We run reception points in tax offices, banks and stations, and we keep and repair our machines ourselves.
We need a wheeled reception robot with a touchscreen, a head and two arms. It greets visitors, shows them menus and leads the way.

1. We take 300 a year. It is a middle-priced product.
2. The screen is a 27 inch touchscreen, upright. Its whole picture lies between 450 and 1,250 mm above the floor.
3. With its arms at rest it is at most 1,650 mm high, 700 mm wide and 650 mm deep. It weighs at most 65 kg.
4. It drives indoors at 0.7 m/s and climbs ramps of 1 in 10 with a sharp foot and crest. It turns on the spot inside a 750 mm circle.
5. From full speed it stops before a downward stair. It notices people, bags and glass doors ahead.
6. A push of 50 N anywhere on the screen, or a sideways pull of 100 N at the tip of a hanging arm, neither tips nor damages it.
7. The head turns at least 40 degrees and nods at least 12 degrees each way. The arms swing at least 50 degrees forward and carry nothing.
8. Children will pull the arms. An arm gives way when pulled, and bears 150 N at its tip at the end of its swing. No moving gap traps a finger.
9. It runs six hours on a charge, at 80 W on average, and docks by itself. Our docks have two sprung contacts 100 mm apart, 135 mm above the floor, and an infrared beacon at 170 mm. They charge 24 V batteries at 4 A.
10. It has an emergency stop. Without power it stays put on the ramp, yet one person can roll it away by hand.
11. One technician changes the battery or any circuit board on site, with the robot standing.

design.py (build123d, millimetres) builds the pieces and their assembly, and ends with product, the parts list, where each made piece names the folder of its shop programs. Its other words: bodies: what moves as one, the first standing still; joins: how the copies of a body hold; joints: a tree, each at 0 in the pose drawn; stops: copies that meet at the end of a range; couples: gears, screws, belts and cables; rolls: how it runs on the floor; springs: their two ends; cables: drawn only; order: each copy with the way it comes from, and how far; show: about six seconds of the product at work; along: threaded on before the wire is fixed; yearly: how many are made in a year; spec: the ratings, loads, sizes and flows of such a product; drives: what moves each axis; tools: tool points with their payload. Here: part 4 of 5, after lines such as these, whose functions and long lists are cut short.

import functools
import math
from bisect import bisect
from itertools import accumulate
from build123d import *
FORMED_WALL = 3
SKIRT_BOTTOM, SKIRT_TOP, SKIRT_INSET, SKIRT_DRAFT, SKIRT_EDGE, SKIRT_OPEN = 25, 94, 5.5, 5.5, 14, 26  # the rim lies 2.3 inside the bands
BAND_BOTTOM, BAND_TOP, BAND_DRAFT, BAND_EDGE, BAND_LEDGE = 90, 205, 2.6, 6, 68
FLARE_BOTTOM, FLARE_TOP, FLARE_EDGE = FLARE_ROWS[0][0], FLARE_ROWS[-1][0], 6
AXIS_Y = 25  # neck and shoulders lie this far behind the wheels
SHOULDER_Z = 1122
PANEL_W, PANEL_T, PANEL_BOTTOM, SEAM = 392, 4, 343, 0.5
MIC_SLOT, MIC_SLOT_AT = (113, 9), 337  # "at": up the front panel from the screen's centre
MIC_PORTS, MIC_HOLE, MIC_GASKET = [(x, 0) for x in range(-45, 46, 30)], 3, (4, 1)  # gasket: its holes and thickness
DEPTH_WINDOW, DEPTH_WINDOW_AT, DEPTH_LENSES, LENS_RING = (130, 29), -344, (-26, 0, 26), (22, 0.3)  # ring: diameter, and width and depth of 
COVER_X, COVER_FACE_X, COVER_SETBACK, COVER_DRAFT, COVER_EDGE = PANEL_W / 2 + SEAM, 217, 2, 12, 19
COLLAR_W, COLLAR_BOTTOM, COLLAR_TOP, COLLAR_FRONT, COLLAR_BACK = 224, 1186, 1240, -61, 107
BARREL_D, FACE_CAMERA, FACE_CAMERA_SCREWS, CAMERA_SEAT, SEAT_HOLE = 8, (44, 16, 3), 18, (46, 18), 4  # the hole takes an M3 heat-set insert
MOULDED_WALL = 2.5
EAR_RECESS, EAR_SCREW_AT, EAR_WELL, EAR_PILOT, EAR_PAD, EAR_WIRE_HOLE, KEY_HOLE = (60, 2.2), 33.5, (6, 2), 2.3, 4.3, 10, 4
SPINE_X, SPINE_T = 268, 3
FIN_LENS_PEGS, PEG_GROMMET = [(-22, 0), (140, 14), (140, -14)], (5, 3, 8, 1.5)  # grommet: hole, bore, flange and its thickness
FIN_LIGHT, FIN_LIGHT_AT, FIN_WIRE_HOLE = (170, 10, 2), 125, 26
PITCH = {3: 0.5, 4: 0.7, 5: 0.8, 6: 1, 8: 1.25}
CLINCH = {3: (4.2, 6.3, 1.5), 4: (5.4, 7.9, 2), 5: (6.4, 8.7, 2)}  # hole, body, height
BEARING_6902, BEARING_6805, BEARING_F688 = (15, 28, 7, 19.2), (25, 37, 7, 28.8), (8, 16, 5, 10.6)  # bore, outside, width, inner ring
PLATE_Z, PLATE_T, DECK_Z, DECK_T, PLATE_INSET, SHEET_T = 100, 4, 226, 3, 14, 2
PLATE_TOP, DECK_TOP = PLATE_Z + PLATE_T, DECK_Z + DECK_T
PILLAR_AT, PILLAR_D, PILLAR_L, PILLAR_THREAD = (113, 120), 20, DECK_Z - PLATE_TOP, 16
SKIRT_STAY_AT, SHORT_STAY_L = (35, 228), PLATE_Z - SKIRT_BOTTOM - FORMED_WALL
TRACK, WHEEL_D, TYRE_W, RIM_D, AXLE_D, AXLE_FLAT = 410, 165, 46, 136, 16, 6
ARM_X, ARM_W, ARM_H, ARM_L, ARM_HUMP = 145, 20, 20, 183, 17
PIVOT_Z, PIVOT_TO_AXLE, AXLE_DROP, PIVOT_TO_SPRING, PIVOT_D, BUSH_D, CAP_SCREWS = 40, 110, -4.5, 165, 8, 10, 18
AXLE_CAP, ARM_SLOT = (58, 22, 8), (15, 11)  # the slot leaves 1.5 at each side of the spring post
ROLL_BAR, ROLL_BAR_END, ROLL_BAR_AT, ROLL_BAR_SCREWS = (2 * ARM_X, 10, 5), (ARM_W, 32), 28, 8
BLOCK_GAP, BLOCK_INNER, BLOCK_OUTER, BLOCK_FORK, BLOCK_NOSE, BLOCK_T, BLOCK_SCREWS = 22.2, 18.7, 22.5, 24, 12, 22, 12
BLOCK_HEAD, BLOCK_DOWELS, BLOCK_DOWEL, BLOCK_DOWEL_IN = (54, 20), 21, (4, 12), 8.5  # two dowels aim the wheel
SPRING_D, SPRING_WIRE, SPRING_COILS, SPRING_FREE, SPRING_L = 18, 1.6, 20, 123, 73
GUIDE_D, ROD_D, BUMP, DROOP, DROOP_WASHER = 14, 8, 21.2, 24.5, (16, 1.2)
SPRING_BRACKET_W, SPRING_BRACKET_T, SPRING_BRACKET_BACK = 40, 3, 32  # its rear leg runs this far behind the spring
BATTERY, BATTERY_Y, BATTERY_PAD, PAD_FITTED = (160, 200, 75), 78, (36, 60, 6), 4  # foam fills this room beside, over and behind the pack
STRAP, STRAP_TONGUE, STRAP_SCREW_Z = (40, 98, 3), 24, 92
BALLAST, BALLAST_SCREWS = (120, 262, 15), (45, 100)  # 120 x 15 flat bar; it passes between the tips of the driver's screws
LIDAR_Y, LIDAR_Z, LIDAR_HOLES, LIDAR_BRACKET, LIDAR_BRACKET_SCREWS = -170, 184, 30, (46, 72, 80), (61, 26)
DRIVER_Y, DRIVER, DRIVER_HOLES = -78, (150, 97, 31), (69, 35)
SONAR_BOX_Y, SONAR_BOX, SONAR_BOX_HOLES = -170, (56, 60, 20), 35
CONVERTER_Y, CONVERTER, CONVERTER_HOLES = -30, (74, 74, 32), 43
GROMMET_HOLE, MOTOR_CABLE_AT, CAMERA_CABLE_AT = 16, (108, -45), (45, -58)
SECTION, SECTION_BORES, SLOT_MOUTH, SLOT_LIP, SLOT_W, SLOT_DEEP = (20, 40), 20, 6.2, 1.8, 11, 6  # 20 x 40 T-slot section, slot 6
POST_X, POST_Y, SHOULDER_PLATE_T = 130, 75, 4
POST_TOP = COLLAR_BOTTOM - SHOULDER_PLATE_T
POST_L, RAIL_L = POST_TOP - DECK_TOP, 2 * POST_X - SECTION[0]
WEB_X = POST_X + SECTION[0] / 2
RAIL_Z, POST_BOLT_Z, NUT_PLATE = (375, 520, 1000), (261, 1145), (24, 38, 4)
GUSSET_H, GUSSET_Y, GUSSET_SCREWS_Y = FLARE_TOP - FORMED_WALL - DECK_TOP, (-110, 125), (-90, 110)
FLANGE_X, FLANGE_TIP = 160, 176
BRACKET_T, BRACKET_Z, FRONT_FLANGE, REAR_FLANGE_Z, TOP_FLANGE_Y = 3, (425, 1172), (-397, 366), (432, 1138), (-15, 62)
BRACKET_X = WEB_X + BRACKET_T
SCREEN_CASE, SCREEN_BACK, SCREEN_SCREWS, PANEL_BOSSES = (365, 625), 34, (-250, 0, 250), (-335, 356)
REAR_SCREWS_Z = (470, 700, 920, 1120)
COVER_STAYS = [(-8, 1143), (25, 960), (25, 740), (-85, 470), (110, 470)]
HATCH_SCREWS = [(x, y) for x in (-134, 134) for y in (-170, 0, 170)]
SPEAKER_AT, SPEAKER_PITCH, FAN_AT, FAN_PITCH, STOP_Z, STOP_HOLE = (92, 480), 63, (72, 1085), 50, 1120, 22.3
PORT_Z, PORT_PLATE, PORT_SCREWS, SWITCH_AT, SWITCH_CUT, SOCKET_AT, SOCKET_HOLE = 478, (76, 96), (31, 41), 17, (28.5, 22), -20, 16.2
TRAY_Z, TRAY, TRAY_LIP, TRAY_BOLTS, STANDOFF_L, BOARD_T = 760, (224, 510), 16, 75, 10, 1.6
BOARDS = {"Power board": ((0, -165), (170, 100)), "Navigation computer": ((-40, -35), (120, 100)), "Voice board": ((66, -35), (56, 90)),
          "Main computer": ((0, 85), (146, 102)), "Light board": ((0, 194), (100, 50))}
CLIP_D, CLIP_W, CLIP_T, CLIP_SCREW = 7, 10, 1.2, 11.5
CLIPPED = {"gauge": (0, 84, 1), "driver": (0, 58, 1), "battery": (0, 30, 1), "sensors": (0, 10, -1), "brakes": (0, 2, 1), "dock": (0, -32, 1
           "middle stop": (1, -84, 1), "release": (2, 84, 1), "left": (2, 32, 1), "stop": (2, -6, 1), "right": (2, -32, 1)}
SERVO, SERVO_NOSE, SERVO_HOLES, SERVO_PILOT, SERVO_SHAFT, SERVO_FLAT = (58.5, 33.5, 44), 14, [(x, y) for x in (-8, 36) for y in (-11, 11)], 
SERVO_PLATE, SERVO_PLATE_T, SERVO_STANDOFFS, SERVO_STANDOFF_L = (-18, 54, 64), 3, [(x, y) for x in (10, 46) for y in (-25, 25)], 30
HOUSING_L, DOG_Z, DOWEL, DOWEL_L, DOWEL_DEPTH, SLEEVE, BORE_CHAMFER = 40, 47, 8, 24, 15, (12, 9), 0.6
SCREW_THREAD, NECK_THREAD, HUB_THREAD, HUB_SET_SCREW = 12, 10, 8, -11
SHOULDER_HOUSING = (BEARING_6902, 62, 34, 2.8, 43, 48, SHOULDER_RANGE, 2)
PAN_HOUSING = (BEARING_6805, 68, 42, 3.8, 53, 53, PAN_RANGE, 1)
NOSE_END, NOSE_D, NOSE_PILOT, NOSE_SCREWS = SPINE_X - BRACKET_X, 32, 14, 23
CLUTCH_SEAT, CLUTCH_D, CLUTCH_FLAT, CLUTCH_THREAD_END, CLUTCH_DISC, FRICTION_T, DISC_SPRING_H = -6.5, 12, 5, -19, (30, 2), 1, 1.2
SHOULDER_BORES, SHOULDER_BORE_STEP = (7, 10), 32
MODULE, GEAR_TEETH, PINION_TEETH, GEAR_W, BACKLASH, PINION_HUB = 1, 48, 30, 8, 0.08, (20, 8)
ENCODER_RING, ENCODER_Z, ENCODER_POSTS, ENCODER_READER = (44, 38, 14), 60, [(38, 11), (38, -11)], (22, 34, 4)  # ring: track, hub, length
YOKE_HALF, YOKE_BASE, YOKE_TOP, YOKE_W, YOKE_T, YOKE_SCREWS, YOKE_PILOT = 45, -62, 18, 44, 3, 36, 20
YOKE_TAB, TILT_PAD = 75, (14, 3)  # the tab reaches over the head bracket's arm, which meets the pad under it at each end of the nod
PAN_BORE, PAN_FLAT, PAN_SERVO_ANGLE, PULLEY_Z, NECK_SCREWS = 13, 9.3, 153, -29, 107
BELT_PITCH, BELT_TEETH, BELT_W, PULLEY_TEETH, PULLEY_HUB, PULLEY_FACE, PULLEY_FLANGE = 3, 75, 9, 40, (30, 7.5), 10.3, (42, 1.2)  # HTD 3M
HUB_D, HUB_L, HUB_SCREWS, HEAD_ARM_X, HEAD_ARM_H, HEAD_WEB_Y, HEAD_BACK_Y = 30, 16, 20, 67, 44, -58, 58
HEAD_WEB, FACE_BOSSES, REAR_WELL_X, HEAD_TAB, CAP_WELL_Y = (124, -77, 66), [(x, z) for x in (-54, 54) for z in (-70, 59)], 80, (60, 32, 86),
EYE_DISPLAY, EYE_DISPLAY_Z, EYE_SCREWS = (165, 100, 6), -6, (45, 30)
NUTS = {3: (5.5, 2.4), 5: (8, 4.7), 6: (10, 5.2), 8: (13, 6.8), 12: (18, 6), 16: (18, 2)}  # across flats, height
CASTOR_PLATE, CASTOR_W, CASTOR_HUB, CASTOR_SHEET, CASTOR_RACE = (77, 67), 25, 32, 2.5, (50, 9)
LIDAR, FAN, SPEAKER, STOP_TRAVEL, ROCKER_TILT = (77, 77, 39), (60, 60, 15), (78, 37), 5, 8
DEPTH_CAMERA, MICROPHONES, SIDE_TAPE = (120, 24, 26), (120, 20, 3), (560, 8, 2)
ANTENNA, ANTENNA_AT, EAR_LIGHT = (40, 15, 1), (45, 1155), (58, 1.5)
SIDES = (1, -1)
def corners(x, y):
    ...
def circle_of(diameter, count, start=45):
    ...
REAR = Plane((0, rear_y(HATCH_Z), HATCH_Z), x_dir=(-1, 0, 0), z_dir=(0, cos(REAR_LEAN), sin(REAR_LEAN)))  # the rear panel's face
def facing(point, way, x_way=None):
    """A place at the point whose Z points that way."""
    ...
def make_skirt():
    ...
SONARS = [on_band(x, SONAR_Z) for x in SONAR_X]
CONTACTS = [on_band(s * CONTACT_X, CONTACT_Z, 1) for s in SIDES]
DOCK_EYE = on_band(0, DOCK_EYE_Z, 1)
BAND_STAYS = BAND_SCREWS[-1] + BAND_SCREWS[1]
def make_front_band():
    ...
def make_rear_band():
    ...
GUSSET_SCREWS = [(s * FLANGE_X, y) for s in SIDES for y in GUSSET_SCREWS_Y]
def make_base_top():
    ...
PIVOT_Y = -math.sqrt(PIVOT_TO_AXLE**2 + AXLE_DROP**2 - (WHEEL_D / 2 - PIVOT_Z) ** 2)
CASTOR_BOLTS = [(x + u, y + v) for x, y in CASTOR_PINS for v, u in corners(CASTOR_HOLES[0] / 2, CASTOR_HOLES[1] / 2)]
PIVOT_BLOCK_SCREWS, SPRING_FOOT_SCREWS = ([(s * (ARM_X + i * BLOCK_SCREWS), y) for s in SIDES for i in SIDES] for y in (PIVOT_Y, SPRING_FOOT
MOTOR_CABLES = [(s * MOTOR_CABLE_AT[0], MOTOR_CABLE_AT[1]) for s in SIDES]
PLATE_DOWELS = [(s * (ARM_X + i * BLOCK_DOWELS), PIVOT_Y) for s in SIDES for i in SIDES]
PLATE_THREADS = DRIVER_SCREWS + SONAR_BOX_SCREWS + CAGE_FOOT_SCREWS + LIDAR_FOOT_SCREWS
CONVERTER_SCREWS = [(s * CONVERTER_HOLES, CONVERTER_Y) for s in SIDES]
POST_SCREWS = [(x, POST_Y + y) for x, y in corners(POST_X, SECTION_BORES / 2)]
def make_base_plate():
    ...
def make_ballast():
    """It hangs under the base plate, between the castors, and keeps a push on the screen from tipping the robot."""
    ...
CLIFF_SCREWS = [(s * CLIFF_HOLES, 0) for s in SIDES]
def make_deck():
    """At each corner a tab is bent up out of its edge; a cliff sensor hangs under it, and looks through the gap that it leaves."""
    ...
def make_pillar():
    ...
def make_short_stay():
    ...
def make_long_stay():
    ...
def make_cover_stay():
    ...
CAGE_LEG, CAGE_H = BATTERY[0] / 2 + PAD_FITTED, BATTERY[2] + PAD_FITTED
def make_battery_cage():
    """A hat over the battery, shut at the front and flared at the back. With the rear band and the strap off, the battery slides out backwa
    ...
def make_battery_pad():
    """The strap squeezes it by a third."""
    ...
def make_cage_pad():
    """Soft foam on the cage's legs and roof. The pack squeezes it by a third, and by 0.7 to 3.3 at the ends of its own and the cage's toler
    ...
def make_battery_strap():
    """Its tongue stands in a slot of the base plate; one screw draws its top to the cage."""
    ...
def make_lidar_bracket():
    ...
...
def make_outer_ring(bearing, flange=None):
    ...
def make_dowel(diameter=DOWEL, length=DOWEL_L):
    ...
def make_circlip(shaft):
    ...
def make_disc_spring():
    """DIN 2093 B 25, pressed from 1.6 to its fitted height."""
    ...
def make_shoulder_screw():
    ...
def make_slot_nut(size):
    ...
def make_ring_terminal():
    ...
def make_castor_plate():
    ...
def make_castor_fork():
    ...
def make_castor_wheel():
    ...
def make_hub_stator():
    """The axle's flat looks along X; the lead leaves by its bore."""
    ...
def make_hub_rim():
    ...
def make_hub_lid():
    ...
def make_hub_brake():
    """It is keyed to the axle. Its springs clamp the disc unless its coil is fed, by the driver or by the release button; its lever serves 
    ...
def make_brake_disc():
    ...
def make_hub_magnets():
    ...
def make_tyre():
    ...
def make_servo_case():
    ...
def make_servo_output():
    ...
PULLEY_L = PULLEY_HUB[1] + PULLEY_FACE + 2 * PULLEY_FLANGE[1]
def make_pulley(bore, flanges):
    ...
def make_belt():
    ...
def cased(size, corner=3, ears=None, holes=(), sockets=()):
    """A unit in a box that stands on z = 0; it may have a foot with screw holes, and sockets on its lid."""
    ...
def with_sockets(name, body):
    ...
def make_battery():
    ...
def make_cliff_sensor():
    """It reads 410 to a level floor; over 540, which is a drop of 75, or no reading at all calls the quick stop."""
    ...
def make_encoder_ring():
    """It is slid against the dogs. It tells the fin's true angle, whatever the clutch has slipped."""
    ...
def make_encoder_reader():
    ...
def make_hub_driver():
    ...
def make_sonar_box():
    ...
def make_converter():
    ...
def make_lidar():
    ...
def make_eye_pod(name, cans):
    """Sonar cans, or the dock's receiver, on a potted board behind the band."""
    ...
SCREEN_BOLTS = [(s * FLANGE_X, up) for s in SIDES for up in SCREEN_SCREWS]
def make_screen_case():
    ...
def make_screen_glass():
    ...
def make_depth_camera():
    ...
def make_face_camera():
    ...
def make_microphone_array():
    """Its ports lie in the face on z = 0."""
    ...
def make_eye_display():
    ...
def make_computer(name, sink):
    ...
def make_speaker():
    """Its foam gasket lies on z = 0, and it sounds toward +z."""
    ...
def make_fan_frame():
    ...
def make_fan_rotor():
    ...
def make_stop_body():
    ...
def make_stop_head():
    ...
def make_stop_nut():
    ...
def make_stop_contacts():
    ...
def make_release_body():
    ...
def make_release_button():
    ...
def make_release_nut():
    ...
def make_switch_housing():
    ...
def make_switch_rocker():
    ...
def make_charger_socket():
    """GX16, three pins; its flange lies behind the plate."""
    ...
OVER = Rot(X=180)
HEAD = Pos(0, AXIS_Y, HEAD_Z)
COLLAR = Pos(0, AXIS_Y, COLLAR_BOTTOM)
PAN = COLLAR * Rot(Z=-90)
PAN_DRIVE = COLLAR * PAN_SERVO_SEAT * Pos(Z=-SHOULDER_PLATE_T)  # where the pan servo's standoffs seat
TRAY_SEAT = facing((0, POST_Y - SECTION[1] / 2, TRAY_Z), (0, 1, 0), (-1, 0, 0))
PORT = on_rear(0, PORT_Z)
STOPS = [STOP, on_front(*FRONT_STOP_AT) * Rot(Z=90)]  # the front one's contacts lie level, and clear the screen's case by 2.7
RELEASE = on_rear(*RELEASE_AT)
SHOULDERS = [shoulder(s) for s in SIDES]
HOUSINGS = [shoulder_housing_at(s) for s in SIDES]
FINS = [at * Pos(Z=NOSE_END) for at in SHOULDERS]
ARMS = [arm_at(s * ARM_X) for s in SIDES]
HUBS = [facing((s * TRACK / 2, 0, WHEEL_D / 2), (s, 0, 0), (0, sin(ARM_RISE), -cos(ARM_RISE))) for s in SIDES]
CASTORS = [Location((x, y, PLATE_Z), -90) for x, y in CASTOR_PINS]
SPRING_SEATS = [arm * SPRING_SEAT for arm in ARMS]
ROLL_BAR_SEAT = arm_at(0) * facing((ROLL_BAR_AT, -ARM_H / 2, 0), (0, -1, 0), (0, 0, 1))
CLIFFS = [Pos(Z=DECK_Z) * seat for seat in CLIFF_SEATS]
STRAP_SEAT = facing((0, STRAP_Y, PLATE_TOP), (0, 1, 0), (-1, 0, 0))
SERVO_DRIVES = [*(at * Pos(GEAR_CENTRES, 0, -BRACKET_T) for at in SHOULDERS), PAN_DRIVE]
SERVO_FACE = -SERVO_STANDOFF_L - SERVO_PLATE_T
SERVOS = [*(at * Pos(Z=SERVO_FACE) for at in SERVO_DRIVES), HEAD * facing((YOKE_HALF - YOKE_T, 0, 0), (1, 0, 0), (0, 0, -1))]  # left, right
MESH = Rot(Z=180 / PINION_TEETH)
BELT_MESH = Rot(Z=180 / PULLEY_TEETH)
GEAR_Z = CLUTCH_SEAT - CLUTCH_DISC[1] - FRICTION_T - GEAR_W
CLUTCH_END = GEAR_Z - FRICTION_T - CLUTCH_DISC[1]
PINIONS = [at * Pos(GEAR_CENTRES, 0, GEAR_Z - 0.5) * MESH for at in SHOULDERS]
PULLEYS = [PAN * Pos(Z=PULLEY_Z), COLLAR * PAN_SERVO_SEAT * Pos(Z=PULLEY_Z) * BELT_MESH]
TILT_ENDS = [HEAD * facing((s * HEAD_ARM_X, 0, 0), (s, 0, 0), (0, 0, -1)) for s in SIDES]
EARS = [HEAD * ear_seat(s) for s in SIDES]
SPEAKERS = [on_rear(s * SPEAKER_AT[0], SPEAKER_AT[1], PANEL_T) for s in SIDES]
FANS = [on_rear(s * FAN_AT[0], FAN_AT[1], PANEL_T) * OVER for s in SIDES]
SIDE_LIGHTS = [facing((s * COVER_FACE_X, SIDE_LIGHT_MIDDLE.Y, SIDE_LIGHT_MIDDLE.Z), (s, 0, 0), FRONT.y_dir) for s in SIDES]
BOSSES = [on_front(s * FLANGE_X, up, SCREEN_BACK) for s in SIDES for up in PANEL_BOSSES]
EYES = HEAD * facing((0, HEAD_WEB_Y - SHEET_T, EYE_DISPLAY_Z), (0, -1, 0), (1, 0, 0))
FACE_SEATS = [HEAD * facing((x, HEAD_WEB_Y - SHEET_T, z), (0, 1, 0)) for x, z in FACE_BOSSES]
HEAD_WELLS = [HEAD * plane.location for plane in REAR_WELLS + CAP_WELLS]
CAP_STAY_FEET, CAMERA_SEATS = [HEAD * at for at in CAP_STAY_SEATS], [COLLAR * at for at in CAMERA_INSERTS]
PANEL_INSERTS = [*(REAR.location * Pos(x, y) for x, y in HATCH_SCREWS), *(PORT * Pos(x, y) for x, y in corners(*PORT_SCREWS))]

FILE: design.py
BOARD_Z = STANDOFF_L - SHEET_T
CLIPS = {lead: facing((x, POST_Y + way * SECTION[1] / 2, RAIL_Z[rail]), (0, way, 0), (1, 0, 0)) for lead, (rail, x, way) in CLIPPED.items()}
CLIP_SEATS = list(CLIPS.values())
# For each side: under the shoulder plate for the fin's lead, and on the bracket's web for the encoder's and the side light's
SADDLES = [at for s in SIDES for at in (facing((s * 72, -5, POST_TOP), (0, 0, -1), (0, 1, 0)), facing((s * BRACKET_X, 5, 985), (s, 0, 0), (0, 1, 0)), facing((s * BRACKET_X, -57, 850), (s, 0, 0), (0, 0, 1)))]
WORLD = Location()


def on(frames, points=((0, 0),), z=0, over=False):
    """The points at the level z of each frame; "over" turns them upside down."""
    frames = frames if isinstance(frames, list) else [frames]
    return [frame * Pos(x, y, z) * (OVER if over else WORLD) for frame in frames for x, y in points]


def across(x, points, way=1):
    """The points (y, z) on both sides of the robot, looking out (way 1) or in."""
    return [facing((s * x, y, z), (s * way, 0, 0), (0, 0, -1)) for s in SIDES for y, z in points]


def radial(frames, radius, z):
    return [frame * facing((radius, 0, z), (1, 0, 0)) for frame in frames]


def post_bolts(*levels):
    return [(POST_Y + s * SECTION_BORES / 2, z) for z in levels for s in SIDES]


def bearing_seats(frames, sizes):
    return [frame * Pos(Z=z) * turn for frame in frames for z, turn in ((sizes[0][2] - sizes[3], OVER), (HOUSING_L - sizes[0][2], WORLD))]


CAP, BUTTON, SUNK, HEXAGON = "ISO4762", "ISO7380", "ISO10642", "ISO4017"
GUSSET_X = WEB_X + SHEET_T
AXLE_CAPS = [arm * Pos(PIVOT_TO_AXLE, AXLE_DROP - AXLE_FLAT) * Rot(X=90) for arm in ARMS]
POST_END = SPRING_L + SPRING_POST[0][1]
# Standard, thread, length, places. Screws and set screws that clamp metal go in with medium thread-locker, unless their nut has a nylon insert.
SCREWS = {
    "Castor bolt": (CAP, 8, 20, on(WORLD, CASTOR_BOLTS, PLATE_TOP)),
    "Axle screw": (CAP, 6, 25, on(AXLE_CAPS, [(s * CAP_SCREWS, 0) for s in SIDES], AXLE_CAP[2])),
    "Roll bar screw": (CAP, 5, 16, on(ROLL_BAR_SEAT, ROLL_BAR_HOLES, ROLL_BAR[2])),
    "Block screw": (CAP, 6, 20, on(WORLD, PIVOT_BLOCK_SCREWS, PLATE_TOP + SPRING_BRACKET_T)),
    "Spring post screw": (CAP, 6, 12, on(SPRING_SEATS, z=SPRING_L + SPRING_BRACKET_T)),
    "Spring bracket screw": (CAP, 5, 16, on(WORLD, SPRING_FOOT_SCREWS, PLATE_TOP + SPRING_BRACKET_T)),
    "Droop screw": (CAP, 4, 10, on(SPRING_SEATS, z=POST_END - DROOP_WASHER[1], over=True)),
    "Strap screw": (CAP, 4, 8, on(STRAP_SEAT, [(0, STRAP_SCREW_Z)], STRAP[2])),
    "Unit screw": (CAP, 4, 6, on(WORLD, PLATE_THREADS, PLATE_TOP + SHEET_T)),
    "Converter screw": (CAP, 4, 8, on(WORLD, CONVERTER_SCREWS, DECK_TOP + SHEET_T)),
    "Cliff sensor screw": (CAP, 3, 8, on(CLIFFS, CLIFF_SCREWS, -DECK_T, True)),
    "Clip screw": (CAP, 4, 8, on(CLIP_SEATS, [(CLIP_SCREW, 0)], 2 * CLIP_T + 0.8)),
    "Lidar screw": (CAP, 3, 6, on(Pos(0, LIDAR_Y), corners(LIDAR_HOLES, LIDAR_HOLES), LIDAR_Z - SHEET_T, True)),
    "Stay screw": (SUNK, 4, 12, on(WORLD, corners(*SKIRT_STAY_AT), PLATE_TOP)),
    "Ballast screw": (SUNK, 4, 12, on(WORLD, corners(*BALLAST_SCREWS), PLATE_TOP)),
    "Band stay screw": (CAP, 4, 12, on(WORLD, BAND_STAYS, PLATE_Z, True)),
    "Skirt screw": (BUTTON, 4, 12, on(WORLD, corners(*SKIRT_STAY_AT), SKIRT_BOTTOM, True)),
    "Band screw": (HEXAGON, 4, 12, on(WORLD, BAND_STAYS, BAND_TOP)),  # a spanner reaches them through the lidar's slot, so the bands come off with the robot standing
    "Pillar screw": (CAP, 6, 16, on(WORLD, corners(*PILLAR_AT), PLATE_Z, True) + on(WORLD, corners(*PILLAR_AT), DECK_TOP)),
    "Post screw": (CAP, 6, 20, on(WORLD, POST_SCREWS, DECK_Z, True) + on(WORLD, POST_SCREWS, COLLAR_BOTTOM)),
    "Gusset screw": (BUTTON, 5, 8, on(WORLD, GUSSET_SCREWS, DECK_Z, True) + on(WORLD, GUSSET_SCREWS, FLARE_TOP)),
    "Rail bolt": (CAP, 6, 35, across(GUSSET_X, post_bolts(RAIL_Z[0])) + across(BRACKET_X, post_bolts(*RAIL_Z[1:]))),
    "Post bolt": (CAP, 6, 35, across(GUSSET_X, post_bolts(POST_BOLT_Z[0])) + across(BRACKET_X, post_bolts(POST_BOLT_Z[1]))),
    "Tray screw": (CAP, 5, 8, on(TRAY_SEAT, TRAY_RAIL_BOLTS, -SHEET_T - 1, True)),
    "Board screw": (CAP, 3, 6, on(TRAY_SEAT, BOARD_SCREWS, BOARD_Z + BOARD_T)),
    "Cover stay screw": (CAP, 4, 12, across(WEB_X, COVER_STAYS, -1)),
    "Cover screw": (BUTTON, 4, 12, across(COVER_FACE_X, COVER_STAYS)),
    "Shoulder housing screw": (CAP, 4, 12, on(HOUSINGS, circle_of(SHOULDER_HOUSING[4], 4), -BRACKET_T, True)),
    "Pan housing screw": (CAP, 4, 14, on(PAN, circle_of(PAN_HOUSING[4], 4), -SHOULDER_PLATE_T, True)),
    "Servo screw": (CAP, 3, 8, on(SERVOS, SERVO_HOLES, SERVO_PLATE_T)),
    "Servo plate screw": (CAP, 4, 10, on(SERVO_DRIVES, SERVO_STANDOFFS, SERVO_FACE, True)),
    "Standoff screw": (CAP, 4, 10, on(SERVO_DRIVES[:2], SERVO_STANDOFFS, BRACKET_T) + on(PAN_DRIVE, SERVO_STANDOFFS, SHOULDER_PLATE_T)),
    "Neck screw": (CAP, 3, 12, on(COLLAR, circle_of(NECK_SCREWS, 3, 90), -SHOULDER_PLATE_T, True)),
    "Face camera screw": (CAP, 3, 8, on(CAMERA_SEATS, z=FACE_CAMERA[2])),
    "Screen screw": (CAP, 4, 8, on(on_front(0, 0, SCREEN_BACK + BRACKET_T), SCREEN_BOLTS, 0, True)),
    "Front panel screw": (CAP, 4, 8, on(BOSSES, z=-BRACKET_T, over=True)),
    "Camera bar screw": (CAP, 4, 8, across(BRACKET_X, CAMERA_BAR_SCREWS)),
    "Encoder screw": (CAP, 4, 10, [at for frame in SHOULDERS for at in on(frame, ENCODER_POSTS, -BRACKET_T, True) + on(frame, ENCODER_POSTS, ENCODER_Z + ENCODER_READER[2])]),
    "Depth camera screw": (CAP, 3, 6, on(CAMERA_BAR, [(s * CAMERA_SCREWS, 0) for s in SIDES], -SHEET_T, True)),
    "Rear panel screw": (BUTTON, 4, 10, [on_rear(s * FLANGE_X, z) for s in SIDES for z in REAR_SCREWS_Z]),
    "Speaker screw": (BUTTON, 3, 12, on(SPEAKERS, corners(SPEAKER_PITCH / 2, SPEAKER_PITCH / 2), PANEL_T)),
    "Fan screw": (BUTTON, 3, 25, on(FANS, corners(FAN_PITCH / 2, FAN_PITCH / 2), -PANEL_T, True)),
    "Hatch screw": (BUTTON, 3, 8, on(PANEL_INSERTS[:len(HATCH_SCREWS)], z=FORMED_WALL)),
    "Port screw": (BUTTON, 3, 6, on(PANEL_INSERTS[len(HATCH_SCREWS):], z=SHEET_T)),
    "Yoke screw": (CAP, 4, 12, on(HEAD, circle_of(YOKE_SCREWS, 4), YOKE_BASE + YOKE_T)),
    "Head arm screw": (CAP, 3, 8, on(TILT_ENDS, circle_of(HUB_SCREWS, 4), SHEET_T)),
    "Eye display screw": (CAP, 3, 6, on(EYES, corners(*EYE_SCREWS), -SHEET_T, True)),
    "Face screw": (CAP, 3, 6, on(FACE_SEATS, z=SHEET_T)),
    "Cap stay screw": (CAP, 3, 6, on(CAP_STAY_FEET, z=SHEET_T)),
    "Head shell screw": (CAP, 3, 8, on(HEAD_WELLS, z=MOULDED_WALL)),
    "Fin hub screw": (CAP, 4, 12, on(FINS, circle_of(NOSE_SCREWS, 4), SPINE_T)),
}
PLACES = {name: places for name, (*_, places) in SCREWS.items()} | {
    # chassis
    "Base plate": [Pos(Z=PLATE_Z)], "Ballast": [Pos(Z=PLATE_Z)],
    "Grommet": on(WORLD, MOTOR_CABLES, PLATE_Z) + on(COLLAR, [CAMERA_CABLE_AT], -SHOULDER_PLATE_T),
    "Castor plate": CASTORS, "Castor fork": CASTORS, "Castor wheel": CASTORS,
    "Castor nut": on(WORLD, CASTOR_BOLTS, PLATE_Z - CASTOR_SHEET, True),
    "Swing arm": ARMS,
    "Arm bush": [arm * turn * Pos(Z=ARM_W / 2) for arm in ARMS for turn in (WORLD, OVER)],
    "Pivot block": [facing((s * ARM_X, PIVOT_Y, PIVOT_Z), (0, -s, 0), (0, 0, -1)) for s in SIDES],
    "Pivot screw": across(ARM_X + BLOCK_GAP / 2, [(PIVOT_Y, PIVOT_Z)], -1),
    "Block dowel": on(WORLD, PLATE_DOWELS, PLATE_Z - BLOCK_DOWEL_IN),
    "Axle cap": AXLE_CAPS, "Roll bar": [ROLL_BAR_SEAT],
    "Hub stator": HUBS, "Hub rim": HUBS, "Hub lid": HUBS, "Hub magnets": HUBS, "Tyre": HUBS, "Hub brake": HUBS, "Brake disc": HUBS,
    "Hub bearing": [hub * turn * Pos(Z=11) for hub in HUBS for turn in (WORLD, OVER)],
    "Wheel spring": SPRING_SEATS,
    "Spring bracket": [Pos(s * ARM_X, 0, PLATE_TOP) for s in SIDES],
    "Spring bracket nut": on(WORLD, SPRING_FOOT_SCREWS, PLATE_Z, True),
    "Spring post": on(SPRING_SEATS, z=SPRING_L),
    "Droop washer": on(SPRING_SEATS, z=POST_END, over=True),
    "Battery cage": [Pos(0, BATTERY_Y, PLATE_TOP)], "Battery": [Pos(0, BATTERY_Y, PLATE_TOP)], "Cage nut": on(STRAP_SEAT, [(0, STRAP_SCREW_Z)], -SHEET_T, True),
    "Battery strap": [STRAP_SEAT], "Battery pad": on(STRAP_SEAT, [(0, BATTERY[2] / 2)], 0, True),
    "Cage pad": across(CAGE_LEG, [(BATTERY_Y, PLATE_TOP + BATTERY[2] / 2)], -1) + on(WORLD, [(0, BATTERY_Y)], PLATE_TOP + CAGE_H, True),
    "Cliff sensor": CLIFFS,
    "Hub driver": [Pos(0, DRIVER_Y, PLATE_TOP)], "Sonar controller": [Pos(0, SONAR_BOX_Y, PLATE_TOP)],
    "Lidar bracket": [Pos(0, LIDAR_Y, PLATE_TOP)], "Lidar": [Pos(0, LIDAR_Y, LIDAR_Z)],
    "Short stay": on(WORLD, corners(*SKIRT_STAY_AT), PLATE_Z, True), "Cover stay": across(BRACKET_X, COVER_STAYS),
    "Long stay": on(WORLD, BAND_STAYS, PLATE_TOP),
    "Pillar": on(WORLD, corners(*PILLAR_AT), PLATE_TOP),
    "Skirt": [WORLD], "Front band": [WORLD], "Rear band": [WORLD], "Base top": [WORLD],
    "Sonar": SONARS, "Dock receiver": [DOCK_EYE], "Charging contact": CONTACTS,
    "Ring terminal": [at * Pos(Z=-FORMED_WALL - NUTS[6][1]) * Rot(Y=180) for at in CONTACTS],  # between two nuts, so that no plastic lies in its clamp
    "Contact nut": on(CONTACTS, z=-FORMED_WALL, over=True) + on(CONTACTS, z=-FORMED_WALL - NUTS[6][1] - 0.8, over=True),
    # torso frame
    "Deck": [Pos(Z=DECK_Z)], "Converter": [Pos(0, CONVERTER_Y, DECK_TOP)], "Deck nut": on(WORLD, CONVERTER_SCREWS, DECK_Z, True),
    "Cable saddle": SADDLES, "Cable clip": CLIP_SEATS, "Clip washer": on(CLIP_SEATS, [(CLIP_SCREW, 0)], 2 * CLIP_T), "Clip nut": on(CLIP_SEATS, [(CLIP_SCREW, 0)], -SLOT_LIP),
    "Post": [Pos(s * POST_X, POST_Y, DECK_TOP) for s in SIDES],
    "Rail": [facing((-RAIL_L / 2, POST_Y, z), (1, 0, 0), (0, 0, 1)) for z in RAIL_Z],
    "Gusset": [Pos(s * WEB_X, 0, GUSSET_Z) * Rot(Y=90 - 90 * s) for s in SIDES],
    "Gusset nut": [Pos(x, y, GUSSET_Z) * turn * Pos(Z=SHEET_T - GUSSET_H / 2) for x, y in GUSSET_SCREWS for turn in (WORLD, OVER)],
    "Nut plate": [at for z in POST_BOLT_Z for at in across(WEB_X - SECTION[0], [(POST_Y, z)], -1)],
    "Post nut": [at for z in POST_BOLT_Z for at in across(WEB_X - SECTION[0] - NUT_PLATE[2], post_bolts(z), -1)],
    "Left bracket": [WORLD], "Right bracket": [WORLD],
    "Bracket nut": [on_rear(s * FLANGE_X, z, PANEL_T + BRACKET_T) * OVER for s in SIDES for z in REAR_SCREWS_Z],
    "Board tray": [TRAY_SEAT],
    "Slot nut": on(TRAY_SEAT, sorted(TRAY_RAIL_BOLTS, key=lambda p: p[1]), SLOT_LIP, True),
    "Tray washer": on(TRAY_SEAT, TRAY_RAIL_BOLTS, -SHEET_T, True),
    "Board standoff": on(TRAY_SEAT, BOARD_SCREWS, -SHEET_T),
    **{name: on(TRAY_SEAT, [middle], BOARD_Z) for name, (middle, _) in BOARDS.items()},
    "Shoulder plate": [COLLAR],
    # shoulder and pan drives
    "Shoulder housing": HOUSINGS, "Shoulder shaft": SHOULDERS,
    "Shoulder inner ring": bearing_seats(SHOULDERS, SHOULDER_HOUSING), "Shoulder outer ring": bearing_seats(SHOULDERS, SHOULDER_HOUSING),
    "Shoulder circlip": on(SHOULDERS, z=-SHOULDER_HOUSING[3], over=True), "Shoulder spacer": on(SHOULDERS, z=between_bearings(SHOULDER_HOUSING)[0]),
    "Encoder ring": SHOULDERS, "Encoder standoff": on(SHOULDERS, ENCODER_POSTS), "Encoder reader": on(SHOULDERS, z=ENCODER_Z),
    "Pan housing": [PAN], "Pan shaft": [PAN],
    "Pan inner ring": bearing_seats([PAN], PAN_HOUSING), "Pan outer ring": bearing_seats([PAN], PAN_HOUSING),
    "Pan circlip": on(PAN, z=-PAN_HOUSING[3], over=True), "Pan spacer": on(PAN, z=between_bearings(PAN_HOUSING)[0]),
    "Dog pin": radial([at * Rot(Z=turn) for at in SHOULDERS for turn in (0, 180)], SHOULDER_BORES[1] / 2 + 0.5, DOG_Z) + radial([PAN], PAN_BORE / 2 + 0.5, DOG_Z),
    "Stop pin": on(HOUSINGS, stop_pins(SHOULDER_HOUSING), HOUSING_L - DOWEL_DEPTH) + on(PAN, stop_pins(PAN_HOUSING), HOUSING_L - DOWEL_DEPTH),
    "Stop sleeve": on(HOUSINGS, stop_pins(SHOULDER_HOUSING), HOUSING_L) + on(PAN, stop_pins(PAN_HOUSING), HOUSING_L),
    "Clutch disc": [at * Pos(Z=z) for at in SHOULDERS for z in (CLUTCH_SEAT - CLUTCH_DISC[1], CLUTCH_END)],
    "Friction washer": [at * Pos(Z=z) for at in SHOULDERS for z in (GEAR_Z + GEAR_W, GEAR_Z - FRICTION_T)],
    "Gear": on(SHOULDERS, z=GEAR_Z),
    "Disc spring": on(SHOULDERS, z=CLUTCH_END, over=True),
    "Clutch nut": [at * Pos(Z=CLUTCH_END - DISC_SPRING_H - z) * OVER for at in SHOULDERS for z in (0, NUTS[CLUTCH_D][1])],  # one sets the clutch, the other locks it
    "Servo standoff": on(SERVO_DRIVES, SERVO_STANDOFFS, 0, True),
    "Servo plate": SERVOS[:3], "Servo case": SERVOS,
    "Servo output": [at * turn for at, turn in zip(SERVOS, (MESH, MESH, BELT_MESH, WORLD))],
    "Pinion": PINIONS,
    "Pinion set screw": radial(PINIONS, SERVO_FLAT + 6, -PINION_HUB[1] / 2),
    "Pan pulley": PULLEYS[:1], "Servo pulley": PULLEYS[1:],
    "Pulley set screw": radial(PULLEYS[:1], PAN_FLAT + 5, PULLEY_HUB[1] / 2),
    "Hub set screw": radial(PULLEYS[1:], SERVO_FLAT + 10, PULLEY_HUB[1] / 2) + radial(TILT_ENDS[:1], SERVO_FLAT + 10, HUB_SET_SCREW),
    "Pan belt": [COLLAR * Rot(Z=PAN_SERVO_ANGLE) * Pos(Z=PULLEY_Z + (PULLEY_L + PULLEY_HUB[1]) / 2)],
    # torso skin and what it carries
    "Collar": [COLLAR], "Neck": [COLLAR], "Face camera": [COLLAR * LENS_SEAT], "Camera bezel": [COLLAR], "Camera seat": [COLLAR], "Camera insert": CAMERA_SEATS,
    "Screen case": [on_front(0, 0, SCREEN_BACK)], "Screen glass": [on_front(0, 0, PANEL_T)],
    "Camera bar": [CAMERA_BAR], "Depth camera": [CAMERA_BAR], "Camera bar nut": across(WEB_X - SHEET_T, CAMERA_BAR_SCREWS, -1),
    "Front panel": [WORLD], "Rear panel": [WORLD], "Hatch": [REAR.location],
    "Panel boss": BOSSES, "Boss insert": on(BOSSES, over=True),
    "Sensor window": [on_front(0, DEPTH_WINDOW_AT, PANEL_T)], "Slot insert": [on_front(0, MIC_SLOT_AT, PANEL_T)],
    "Microphone gasket": [on_front(0, MIC_SLOT_AT, PANEL_T) * OVER], "Microphone array": [on_front(0, MIC_SLOT_AT, PANEL_T + MIC_GASKET[1]) * OVER],
    "Insert": PANEL_INSERTS + FACE_SEATS,
    "Speaker": SPEAKERS, "Fan frame": FANS, "Fan rotor": FANS,
    "Panel nut": on(SPEAKERS, corners(SPEAKER_PITCH / 2, SPEAKER_PITCH / 2), -3, True) + on(FANS, corners(FAN_PITCH / 2, FAN_PITCH / 2), FAN[2]),
    "Antenna": [on_rear(s * ANTENNA_AT[0], ANTENNA_AT[1], PANEL_T) * OVER for s in SIDES],
    "Stop body": STOPS, "Stop head": STOPS, "Stop contacts": STOPS, "Stop nut": on(STOPS, z=2 - PANEL_T),
    "Release body": [RELEASE], "Release button": [RELEASE], "Release nut": on(RELEASE, z=2 - PANEL_T),
    "Port plate": [PORT], "Switch housing": on(PORT, [(0, SWITCH_AT)], SHEET_T), "Switch rocker": on(PORT, [(0, SWITCH_AT)], SHEET_T),
    "Charger socket": on(PORT, [(0, SOCKET_AT)]), "Socket nut": on(PORT, [(0, SOCKET_AT)]),
    "Left cover": [facing((COVER_X, 0, 0), (1, 0, 0), (0, 1, 0))], "Right cover": [facing((-COVER_X, 0, 0), (-1, 0, 0), (0, -1, 0))],
    "Side light": SIDE_LIGHTS, "Side tape": on(SIDE_LIGHTS, z=-FORMED_WALL), "Light backing": on(SIDE_LIGHTS, z=-FORMED_WALL),
    "Shoulder ring": across(COVER_FACE_X, [(AXIS_Y, SHOULDER_Z)]), "Felt ring": across(COVER_FACE_X - FORMED_WALL, [(AXIS_Y, SHOULDER_Z)], -1),
    # head
    "Chin shield": [HEAD], "Shield screw": on(HEAD, SHIELD_SCREWS, YOKE_BASE + YOKE_T), "Tilt pad": on(HEAD, [(TILT_PAD[0] / 2 - YOKE_TAB, 0)], TAB_Z, True),
    "Yoke": [HEAD], "Tilt hub": TILT_ENDS[:1], "Trunnion": TILT_ENDS[1:],
    "Tilt inner ring": on(TILT_ENDS[1], z=TRUNNION_SHOULDER - BEARING_F688[2]), "Tilt outer ring": on(TILT_ENDS[1], z=TRUNNION_SHOULDER - BEARING_F688[2]),
    "Head bracket": [HEAD], "Cap stay": [HEAD], "Eye display": [EYES],
    "Head nut": on(HEAD_WELLS[:len(REAR_WELLS)] + CAP_STAY_FEET + on(HEAD, [(0, -s * CAP_WELL_Y) for s in SIDES], HEAD_TAB[2]), z=-SHEET_T, over=True),  # the last is the stay's
    "Face shell": [HEAD], "Visor": [HEAD], "Rear head shell": [HEAD], "Cap": [HEAD], "Crown": [HEAD],
    "Ear": EARS, "Ear lens": EARS, "Ear light": on(EARS, z=-EAR_RECESS[1]), "Ear screw": [ear * at for ear in EARS for at in EAR_SCREWS.values()],
    # fins
    "Spine": FINS, "Fin shell": FINS, "Fin lens": FINS, "Hub cover": FINS, "Light face": FINS,
    "Fin tape": [at for fin in FINS for at in on(fin, [(FIN_LIGHT_AT, 0)], SPINE_T) + on(fin, [(FIN_LIGHT_AT, 0)], 0, True)],
    "Cable bush": on(FINS, [(0, 0), (FIN_WIRE_HOLE, 0)], SPINE_T),
    "Peg grommet": on(FINS, FIN_LENS_PEGS),
    "Fin screw": [fin * Pos(x, y, z - MOULDED_WALL) * OVER for fin in FINS for x, y, z, _ in FIN_SCREW_SEATS],
}


def placed(name, piece):
    return [at * piece for at in PLACES[name]]


def screws(name):
    return placed(name, make_screw(*SCREWS[name][:3]))


if __name__ == "__main__":
    assembly = Compound(children=[
        *placed("Base plate", make_base_plate()),  # Base plate
        *placed("Ballast", make_ballast()),  # Ballast
        *placed("Castor plate", make_castor_plate()),  # Castor plate
        *placed("Castor fork", make_castor_fork()),  # Castor fork
        *placed("Castor wheel", make_castor_wheel()),  # Castor wheel
        *placed("Castor nut", make_lock_nut(8)),  # Castor nut
        *placed("Swing arm", make_swing_arm()),  # Swing arm
        *placed("Arm bush", make_ring(PIVOT_D + 0.04, (BUSH_D, -6.5, 0), (15, 0, 1))),  # Arm bush
        *placed("Pivot block", make_pivot_block()),  # Pivot block
        *placed("Pivot screw", make_shoulder_screw()),  # Pivot screw
        *placed("Block dowel", make_dowel(*BLOCK_DOWEL)),  # Block dowel
        *placed("Axle cap", make_axle_cap()),  # Axle cap
        *placed("Roll bar", make_roll_bar()),  # Roll bar
        *placed("Hub stator", make_hub_stator()),  # Hub stator
        *placed("Hub rim", make_hub_rim()),  # Hub rim
        *placed("Hub lid", make_hub_lid()),  # Hub lid
        *placed("Hub magnets", make_hub_magnets()),  # Hub magnets
        *placed("Hub bearing", make_ring(17.06, (35, 0, 8))),  # Hub bearing
        *placed("Hub brake", make_hub_brake()),  # Hub brake
        *placed("Brake disc", make_brake_disc()),  # Brake disc
        *placed("Tyre", make_tyre()),  # Tyre
        *placed("Wheel spring", make_wheel_spring()),  # Wheel spring
        *placed("Spring bracket", make_spring_bracket()),  # Spring bracket
        *placed("Spring bracket nut", make_lock_nut(5)),  # Spring bracket nut
        *placed("Spring post", make_spring_post()),  # Spring post
        *placed("Droop washer", make_ring(4.3, (DROOP_WASHER[0], 0, DROOP_WASHER[1]))),  # Droop washer
        *placed("Battery cage", make_battery_cage()),  # Battery cage
        *placed("Cage nut", make_clinch_nut(4)),  # Cage nut
        *placed("Cage pad", make_cage_pad()),  # Cage pad
        *placed("Battery", make_battery()),  # Battery
        *placed("Battery strap", make_battery_strap()),  # Battery strap
        *placed("Battery pad", make_battery_pad()),  # Battery pad
        *placed("Hub driver", make_hub_driver()),  # Hub driver
        *placed("Sonar controller", make_sonar_box()),  # Sonar controller
        *placed("Cliff sensor", make_cliff_sensor()),  # Cliff sensor
        *placed("Lidar bracket", make_lidar_bracket()),  # Lidar bracket
        *placed("Lidar", make_lidar()),  # Lidar
        *placed("Short stay", make_short_stay()),  # Short stay
        *placed("Long stay", make_long_stay()),  # Long stay
        *placed("Cover stay", make_cover_stay()),  # Cover stay

        *placed("Pillar", make_pillar()),  # Pillar
        *placed("Skirt", make_skirt()),  # Skirt
        *placed("Front band", make_front_band()),  # Front band
        *placed("Rear band", make_rear_band()),  # Rear band
        *placed("Base top", make_base_top()),  # Base top
        *placed("Sonar", make_eye_pod("Sonar", 2)),  # Sonar
        *placed("Dock receiver", make_eye_pod("Dock receiver", 1)),  # Dock receiver
        *placed("Charging contact", make_charging_contact()),  # Charging contact
        *placed("Ring terminal", make_ring_terminal()),  # Ring terminal
        *placed("Contact nut", make_nut(6)),  # Contact nut
        *placed("Deck", make_deck()),  # Deck
        *placed("Deck nut", make_clinch_nut(4)),  # Deck nut
        *placed("Converter", make_converter()),  # Converter
        *placed("Post", make_post()),  # Post
        *placed("Rail", make_rail()),  # Rail
        *placed("Gusset", make_gusset()),  # Gusset
        *placed("Gusset nut", make_clinch_nut(5)),  # Gusset nut
        *placed("Nut plate", make_nut_plate()),  # Nut plate
        *placed("Post nut", make_nut(6)),  # Post nut
        *placed("Left bracket", make_left_bracket()),  # Left bracket
        *placed("Right bracket", make_right_bracket()),  # Right bracket
        *placed("Bracket nut", make_clinch_nut(4)),  # Bracket nut
        *placed("Board tray", make_board_tray()),  # Board tray
        *placed("Slot nut", make_slot_nut(5)),  # Slot nut
        *placed("Cable clip", make_cable_clip()),  # Cable clip
        *placed("Cable saddle", make_cable_saddle()),  # Cable saddle
        *placed("Clip washer", make_ring(4.3, (9, 0, 0.8))),  # Clip washer
        *placed("Clip nut", make_slot_nut(4)),  # Clip nut
        *placed("Tray washer", make_ring(5.3, (10, 0, 1))),  # Tray washer
        *placed("Board standoff", make_ring(3, (CLINCH[3][0], 0, STANDOFF_L))),  # Board standoff
        *placed("Power board", make_power_board()),  # Power board
        *placed("Light board", make_light_board()),  # Light board
        *placed("Navigation computer", make_computer("Navigation computer", (60, 45))),  # Navigation computer
        *placed("Main computer", make_computer("Main computer", (70, 50))),  # Main computer
        *placed("Voice board", make_computer("Voice board", (25, 25))),  # Voice board
        *placed("Shoulder plate", make_shoulder_plate()),  # Shoulder plate
        *placed("Shoulder housing", make_shoulder_housing()),  # Shoulder housing
        *placed("Shoulder shaft", make_shoulder_shaft()),  # Shoulder shaft
        *placed("Shoulder inner ring", make_inner_ring(BEARING_6902)),  # Shoulder inner ring
        *placed("Shoulder outer ring", make_outer_ring(BEARING_6902)),  # Shoulder outer ring
        *placed("Shoulder circlip", make_circlip(15)),  # Shoulder circlip
        *placed("Shoulder spacer", make_shoulder_spacer()),  # Shoulder spacer
        *placed("Encoder ring", make_encoder_ring()),  # Encoder ring
        *placed("Encoder standoff", make_hex_standoff(ENCODER_Z)),  # Encoder standoff
        *placed("Encoder reader", make_encoder_reader()),  # Encoder reader
        *placed("Pan housing", make_pan_housing()),  # Pan housing
        *placed("Pan shaft", make_pan_shaft()),  # Pan shaft
        *placed("Pan inner ring", make_inner_ring(BEARING_6805)),  # Pan inner ring
        *placed("Pan outer ring", make_outer_ring(BEARING_6805)),  # Pan outer ring
        *placed("Pan circlip", make_circlip(25)),  # Pan circlip
        *placed("Pan spacer", make_pan_spacer()),  # Pan spacer
        *placed("Dog pin", make_dowel()),  # Dog pin
        *placed("Stop pin", make_dowel()),  # Stop pin
        *placed("Stop sleeve", make_stop_sleeve()),  # Stop sleeve
        *placed("Clutch disc", make_clutch_disc()),  # Clutch disc
        *placed("Friction washer", make_friction_washer()),  # Friction washer
        *placed("Gear", make_gear()),  # Gear
        *placed("Disc spring", make_disc_spring()),  # Disc spring
        *placed("Clutch nut", make_nut(CLUTCH_D)),  # Clutch nut
        *placed("Servo standoff", make_hex_standoff(SERVO_STANDOFF_L)),  # Servo standoff
        *placed("Servo plate", make_servo_plate()),  # Servo plate
        *placed("Servo case", make_servo_case()),  # Servo case
        *placed("Servo output", make_servo_output()),  # Servo output
        *placed("Pinion", make_pinion()),  # Pinion
        *placed("Pinion set screw", make_set_screw(6)),  # Pinion set screw
        *placed("Pan pulley", make_pulley(20, 1)),  # Pan pulley
        *placed("Servo pulley", make_pulley(SERVO_SHAFT[0], 2)),  # Servo pulley
        *placed("Pulley set screw", make_set_screw(5)),  # Pulley set screw
        *placed("Hub set screw", make_set_screw(10)),  # Hub set screw
        *placed("Pan belt", make_belt()),  # Pan belt
        *placed("Collar", make_collar()),  # Collar
        *placed("Neck", make_neck()),  # Neck
        *placed("Camera seat", make_camera_seat()),  # Camera seat
        *placed("Camera insert", make_ring(3, (4, -4, 0))),  # Camera insert
        *placed("Face camera", make_face_camera()),  # Face camera
        *placed("Screen case", make_screen_case()),  # Screen case
        *placed("Screen glass", make_screen_glass()),  # Screen glass
        *placed("Camera bar", make_camera_bar()),  # Camera bar
        *placed("Camera bar nut", make_clinch_nut(4)),  # Camera bar nut
        *placed("Depth camera", make_depth_camera()),  # Depth camera
        *placed("Front panel", make_front_panel()),  # Front panel
        *placed("Rear panel", make_rear_panel()),  # Rear panel
        *placed("Hatch", make_hatch()),  # Hatch
        *placed("Panel boss", make_panel_boss()),  # Panel boss
        *placed("Boss insert", make_ring(4, (5, -6, 0))),  # Boss insert
        *placed("Sensor window", make_sensor_window()),  # Sensor window
        *placed("Slot insert", make_slot_insert()),  # Slot insert
        *placed("Microphone gasket", make_microphone_gasket()),  # Microphone gasket
        *placed("Microphone array", make_microphone_array()),  # Microphone array
        *placed("Insert", make_ring(3, (4, -4, 0))),  # Insert
        *placed("Speaker", make_speaker()),  # Speaker
        *placed("Fan frame", make_fan_frame()),  # Fan frame
        *placed("Fan rotor", make_fan_rotor()),  # Fan rotor
        *placed("Panel nut", make_lock_nut(3)),  # Panel nut
        *placed("Antenna", cased(ANTENNA, 1)),  # Antenna
        *placed("Stop body", make_stop_body()),  # Stop body
        *placed("Stop head", make_stop_head()),  # Stop head
        *placed("Stop contacts", make_stop_contacts()),  # Stop contacts
        *placed("Stop nut", make_stop_nut()),  # Stop nut
        *placed("Release body", make_release_body()),  # Release body
        *placed("Release button", make_release_button()),  # Release button
        *placed("Release nut", make_release_nut()),  # Release nut
        *placed("Port plate", make_port_plate()),  # Port plate
        *placed("Switch housing", make_switch_housing()),  # Switch housing
        *placed("Switch rocker", make_switch_rocker()),  # Switch rocker
        *placed("Charger socket", make_charger_socket()),  # Charger socket
        *placed("Socket nut", make_nut(16, SHEET_T)),  # Socket nut
        *placed("Left cover", make_left_cover()),  # Left cover
        *placed("Right cover", make_right_cover()),  # Right cover
        *placed("Side light", make_side_light()),  # Side light
        *placed("Side tape", with_sockets("Side tape", cased(SIDE_TAPE, 1))),  # Side tape
        *placed("Light backing", make_light_backing()),  # Light backing
        *placed("Shoulder ring", make_shoulder_ring()),  # Shoulder ring
        *placed("Felt ring", make_felt_ring()),  # Felt ring
        *placed("Yoke", make_yoke()),  # Yoke
        *placed("Tilt pad", make_tilt_pad()),  # Tilt pad
        *placed("Chin shield", make_chin_shield()),  # Chin shield
        *placed("Shield screw", make_tapping_screw()),  # Shield screw
        *placed("Tilt hub", make_tilt_hub()),  # Tilt hub
        *placed("Trunnion", make_trunnion()),  # Trunnion
        *placed("Tilt inner ring", make_inner_ring(BEARING_F688)),  # Tilt inner ring
        *placed("Tilt outer ring", make_outer_ring(BEARING_F688, (18, 1.1))),  # Tilt outer ring
        *placed("Head bracket", make_head_bracket()),  # Head bracket
        *placed("Head nut", make_clinch_nut(3)),  # Head nut
        *placed("Cap stay", make_cap_stay()),  # Cap stay
        *placed("Eye display", make_eye_display()),  # Eye display
        *placed("Face shell", make_face_shell()),  # Face shell
        *placed("Visor", make_visor()),  # Visor
        *placed("Rear head shell", make_rear_head_shell()),  # Rear head shell
        *placed("Cap", make_cap()),  # Cap
        *placed("Crown", make_crown()),  # Crown
        *placed("Ear", make_ear()),  # Ear
        *placed("Ear lens", make_ear_lens()),  # Ear lens
        *placed("Ear light", with_sockets("Ear light", make_ring(0, (EAR_LIGHT[0], 0, EAR_LIGHT[1])))),  # Ear light
        *placed("Ear screw", make_tapping_screw(16)),  # Ear screw
        *placed("Spine", make_spine()),  # Spine
        *placed("Fin shell", make_fin_shell()),  # Fin shell
        *placed("Fin lens", make_fin_lens()),  # Fin lens
        *placed("Hub cover", make_hub_cover()),  # Hub cover
        *placed("Light face", make_light_face()),  # Light face
        *placed("Fin tape", with_sockets("Fin tape", cased(FIN_LIGHT, 1))),  # Fin tape
        *placed("Fin screw", make_tapping_screw()),  # Fin screw
        *placed("Camera bezel", make_camera_bezel()),  # Camera bezel
        *placed("Grommet", make_grommet()),  # Grommet
        *placed("Peg grommet", make_peg_grommet()),  # Peg grommet
        *placed("Cable bush", make_cable_bush()),  # Cable bush
        *screws("Castor bolt"),  # Castor bolt
        *screws("Axle screw"),  # Axle screw
        *screws("Roll bar screw"),  # Roll bar screw
        *screws("Block screw"),  # Block screw
        *screws("Spring post screw"),  # Spring post screw
        *screws("Spring bracket screw"),  # Spring bracket screw
        *screws("Droop screw"),  # Droop screw
        *screws("Strap screw"),  # Strap screw
        *screws("Unit screw"),  # Unit screw
        *screws("Converter screw"),  # Converter screw
        *screws("Cliff sensor screw"),  # Cliff sensor screw
        *screws("Clip screw"),  # Clip screw
        *screws("Lidar screw"),  # Lidar screw
        *screws("Stay screw"),  # Stay screw
        *screws("Ballast screw"),  # Ballast screw
        *screws("Band stay screw"),  # Band stay screw
        *screws("Skirt screw"),  # Skirt screw
        *screws("Band screw"),  # Band screw
        *screws("Pillar screw"),  # Pillar screw
        *screws("Post screw"),  # Post screw
        *screws("Gusset screw"),  # Gusset screw
        *screws("Rail bolt"),  # Rail bolt
        *screws("Post bolt"),  # Post bolt
        *screws("Tray screw"),  # Tray screw
        *screws("Board screw"),  # Board screw
        *screws("Cover stay screw"),  # Cover stay screw
        *screws("Cover screw"),  # Cover screw
        *screws("Shoulder housing screw"),  # Shoulder housing screw
        *screws("Pan housing screw"),  # Pan housing screw
        *screws("Servo screw"),  # Servo screw
        *screws("Servo plate screw"),  # Servo plate screw
        *screws("Standoff screw"),  # Standoff screw
        *screws("Neck screw"),  # Neck screw
        *screws("Face camera screw"),  # Face camera screw
        *screws("Screen screw"),  # Screen screw
        *screws("Front panel screw"),  # Front panel screw
        *screws("Camera bar screw"),  # Camera bar screw
        *screws("Depth camera screw"),  # Depth camera screw
        *screws("Rear panel screw"),  # Rear panel screw
        *screws("Speaker screw"),  # Speaker screw
        *screws("Fan screw"),  # Fan screw
        *screws("Hatch screw"),  # Hatch screw
        *screws("Port screw"),  # Port screw
        *screws("Yoke screw"),  # Yoke screw
        *screws("Head arm screw"),  # Head arm screw
        *screws("Eye display screw"),  # Eye display screw
        *screws("Face screw"),  # Face screw
        *screws("Cap stay screw"),  # Cap stay screw
        *screws("Head shell screw"),  # Head shell screw
        *screws("Encoder screw"),  # Encoder screw
        *screws("Fin hub screw"),  # Fin hub screw
    ])


# ================================================================ the product's lists
def copies(*names, part=slice(None)):
    return [copy for name in names for copy in [f"{name}-{k + 1}" for k in range(len(PLACES[name]))][part]]


def share(index, parts, *names):
    """The index-th of so many equal parts of each piece's copies."""
    return [copy for name in names for count in [len(PLACES[name]) // parts] for copy in copies(name, part=slice(index * count, (index + 1) * count))]


def side_of(index, *names):
    return share(index, 2, *names)


def place_of(copy):
    name, number = copy.rsplit("-", 1)
    return PLACES[name][int(number) - 1]


def xyz(vector):
    return [round(v, 4) for v in vector]


def way_of(at, local=(0, 0, 1)):
    return xyz((at * Pos(*local)).position - at.position)


def made(name, material, finish, **more):
    return {name: {"folder": name.lower().replace(" ", "_"), "material": material, "finish": finish, **more}}


def bought(names, what, material, finish, grams, **more):
    return {names: {"bought": what, "material": material, "finish": finish, "grams": grams, **more}}


def thread(size, points, start, end, male=False, pitch=None):
    return [{"male": male, "d": size, "pitch": pitch or PITCH[size], "from": [x, y, start], "to": [x, y, end]} for x, y in points]


def cross_thread(inner, outer, z):
    return [{"male": False, "d": 4, "pitch": PITCH[4], "from": [outer, 0, z], "to": [inner, 0, z]}]


STEEL, SHEET, ALLOY, ALLOY_SHEET, TURNED_STEEL = "mild steel S235", "steel DC01", "aluminium 6061-T6", "aluminium 5052-H32", "free-cutting steel 11SMnPb30"
WHITE, BLUE, AXIS = "white paint", "#2f62f0 plastic", [(0, 0)]
HUB_SERVO = "hub servo motor 6.5 inch, 24 V 150 W, 5 N m, with Hall sensors, 1024 line encoder and 4 N m spring-applied brake"
CASTOR = "swivel castor, top plate 77 x 67, 75 x 25 polyurethane, offset 20, 75 kg"
BUS_SERVO = "bus servo 24 V 12 W, 2 N m, steel gears 270:1, 12 bit magnetic encoder, RS-485"
SCREEN = "27 inch open-frame touchscreen, 1080 x 1920, 300 cd/m2, 12 V 24 W"
STOP_BUTTON = "emergency stop button 22 mm, 40 mm head, twist release, 2 NC"
RELEASE_BUTTON = "panel push button 19 mm, momentary, flush, 5 A"
SWITCH = "rectangular rocker switch 31 x 25, cut-out 28.5 x 22, 2-pole, 16 A"
SOCKET = "GX aviation connector, 16 mm panel socket, 3 pins, 125 V, 7 A"
AXIAL_FAN = "axial fan 60 x 60 x 15, 12 V 1.6 W, 28 m3/h"
PIECES = {name: {"bought": f"{standard} M{size}x{length}"} for name, (standard, size, length, _) in SCREWS.items()}
PIECES |= {name: {"bought": what} for name, what in {
    "Castor nut": "ISO7040 M8", "Spring bracket nut": "ISO7040 M5", "Panel nut": "ISO10511 M3", "Contact nut": "ISO4032 M6", "Post nut": "ISO4032 M6", "Clutch nut": "ISO4035 M12x1",
    "Tray washer": "ISO7089 M5", "Clip washer": "ISO7089 M4", "Deck nut": "CLINCH M4", "Cage nut": "CLINCH M4", "Camera bar nut": "CLINCH M4",
    "Gusset nut": "CLINCH M5", "Bracket nut": "CLINCH M4", "Head nut": "CLINCH M3", "Board standoff": f"STANDOFF M3x{STANDOFF_L}", "Insert": "INSERT M3x4", "Boss insert": "INSERT M4x6",
    "Pinion set screw": "ISO4026 M4x6", "Pulley set screw": "ISO4026 M4x5", "Hub set screw": "ISO4026 M4x10",
    "Shoulder inner ring": "BEARING 6902", "Shoulder outer ring": "BEARING 6902", "Pan inner ring": "BEARING 6805", "Pan outer ring": "BEARING 6805",
    "Fin screw": "TAPPING 2.9x13", "Ear screw": "TAPPING 2.9x16", "Shield screw": "TAPPING 2.9x13", "Camera insert": "INSERT M3x4", "Block dowel": "ISO2338 {}x{}".format(*BLOCK_DOWEL)}.items()}
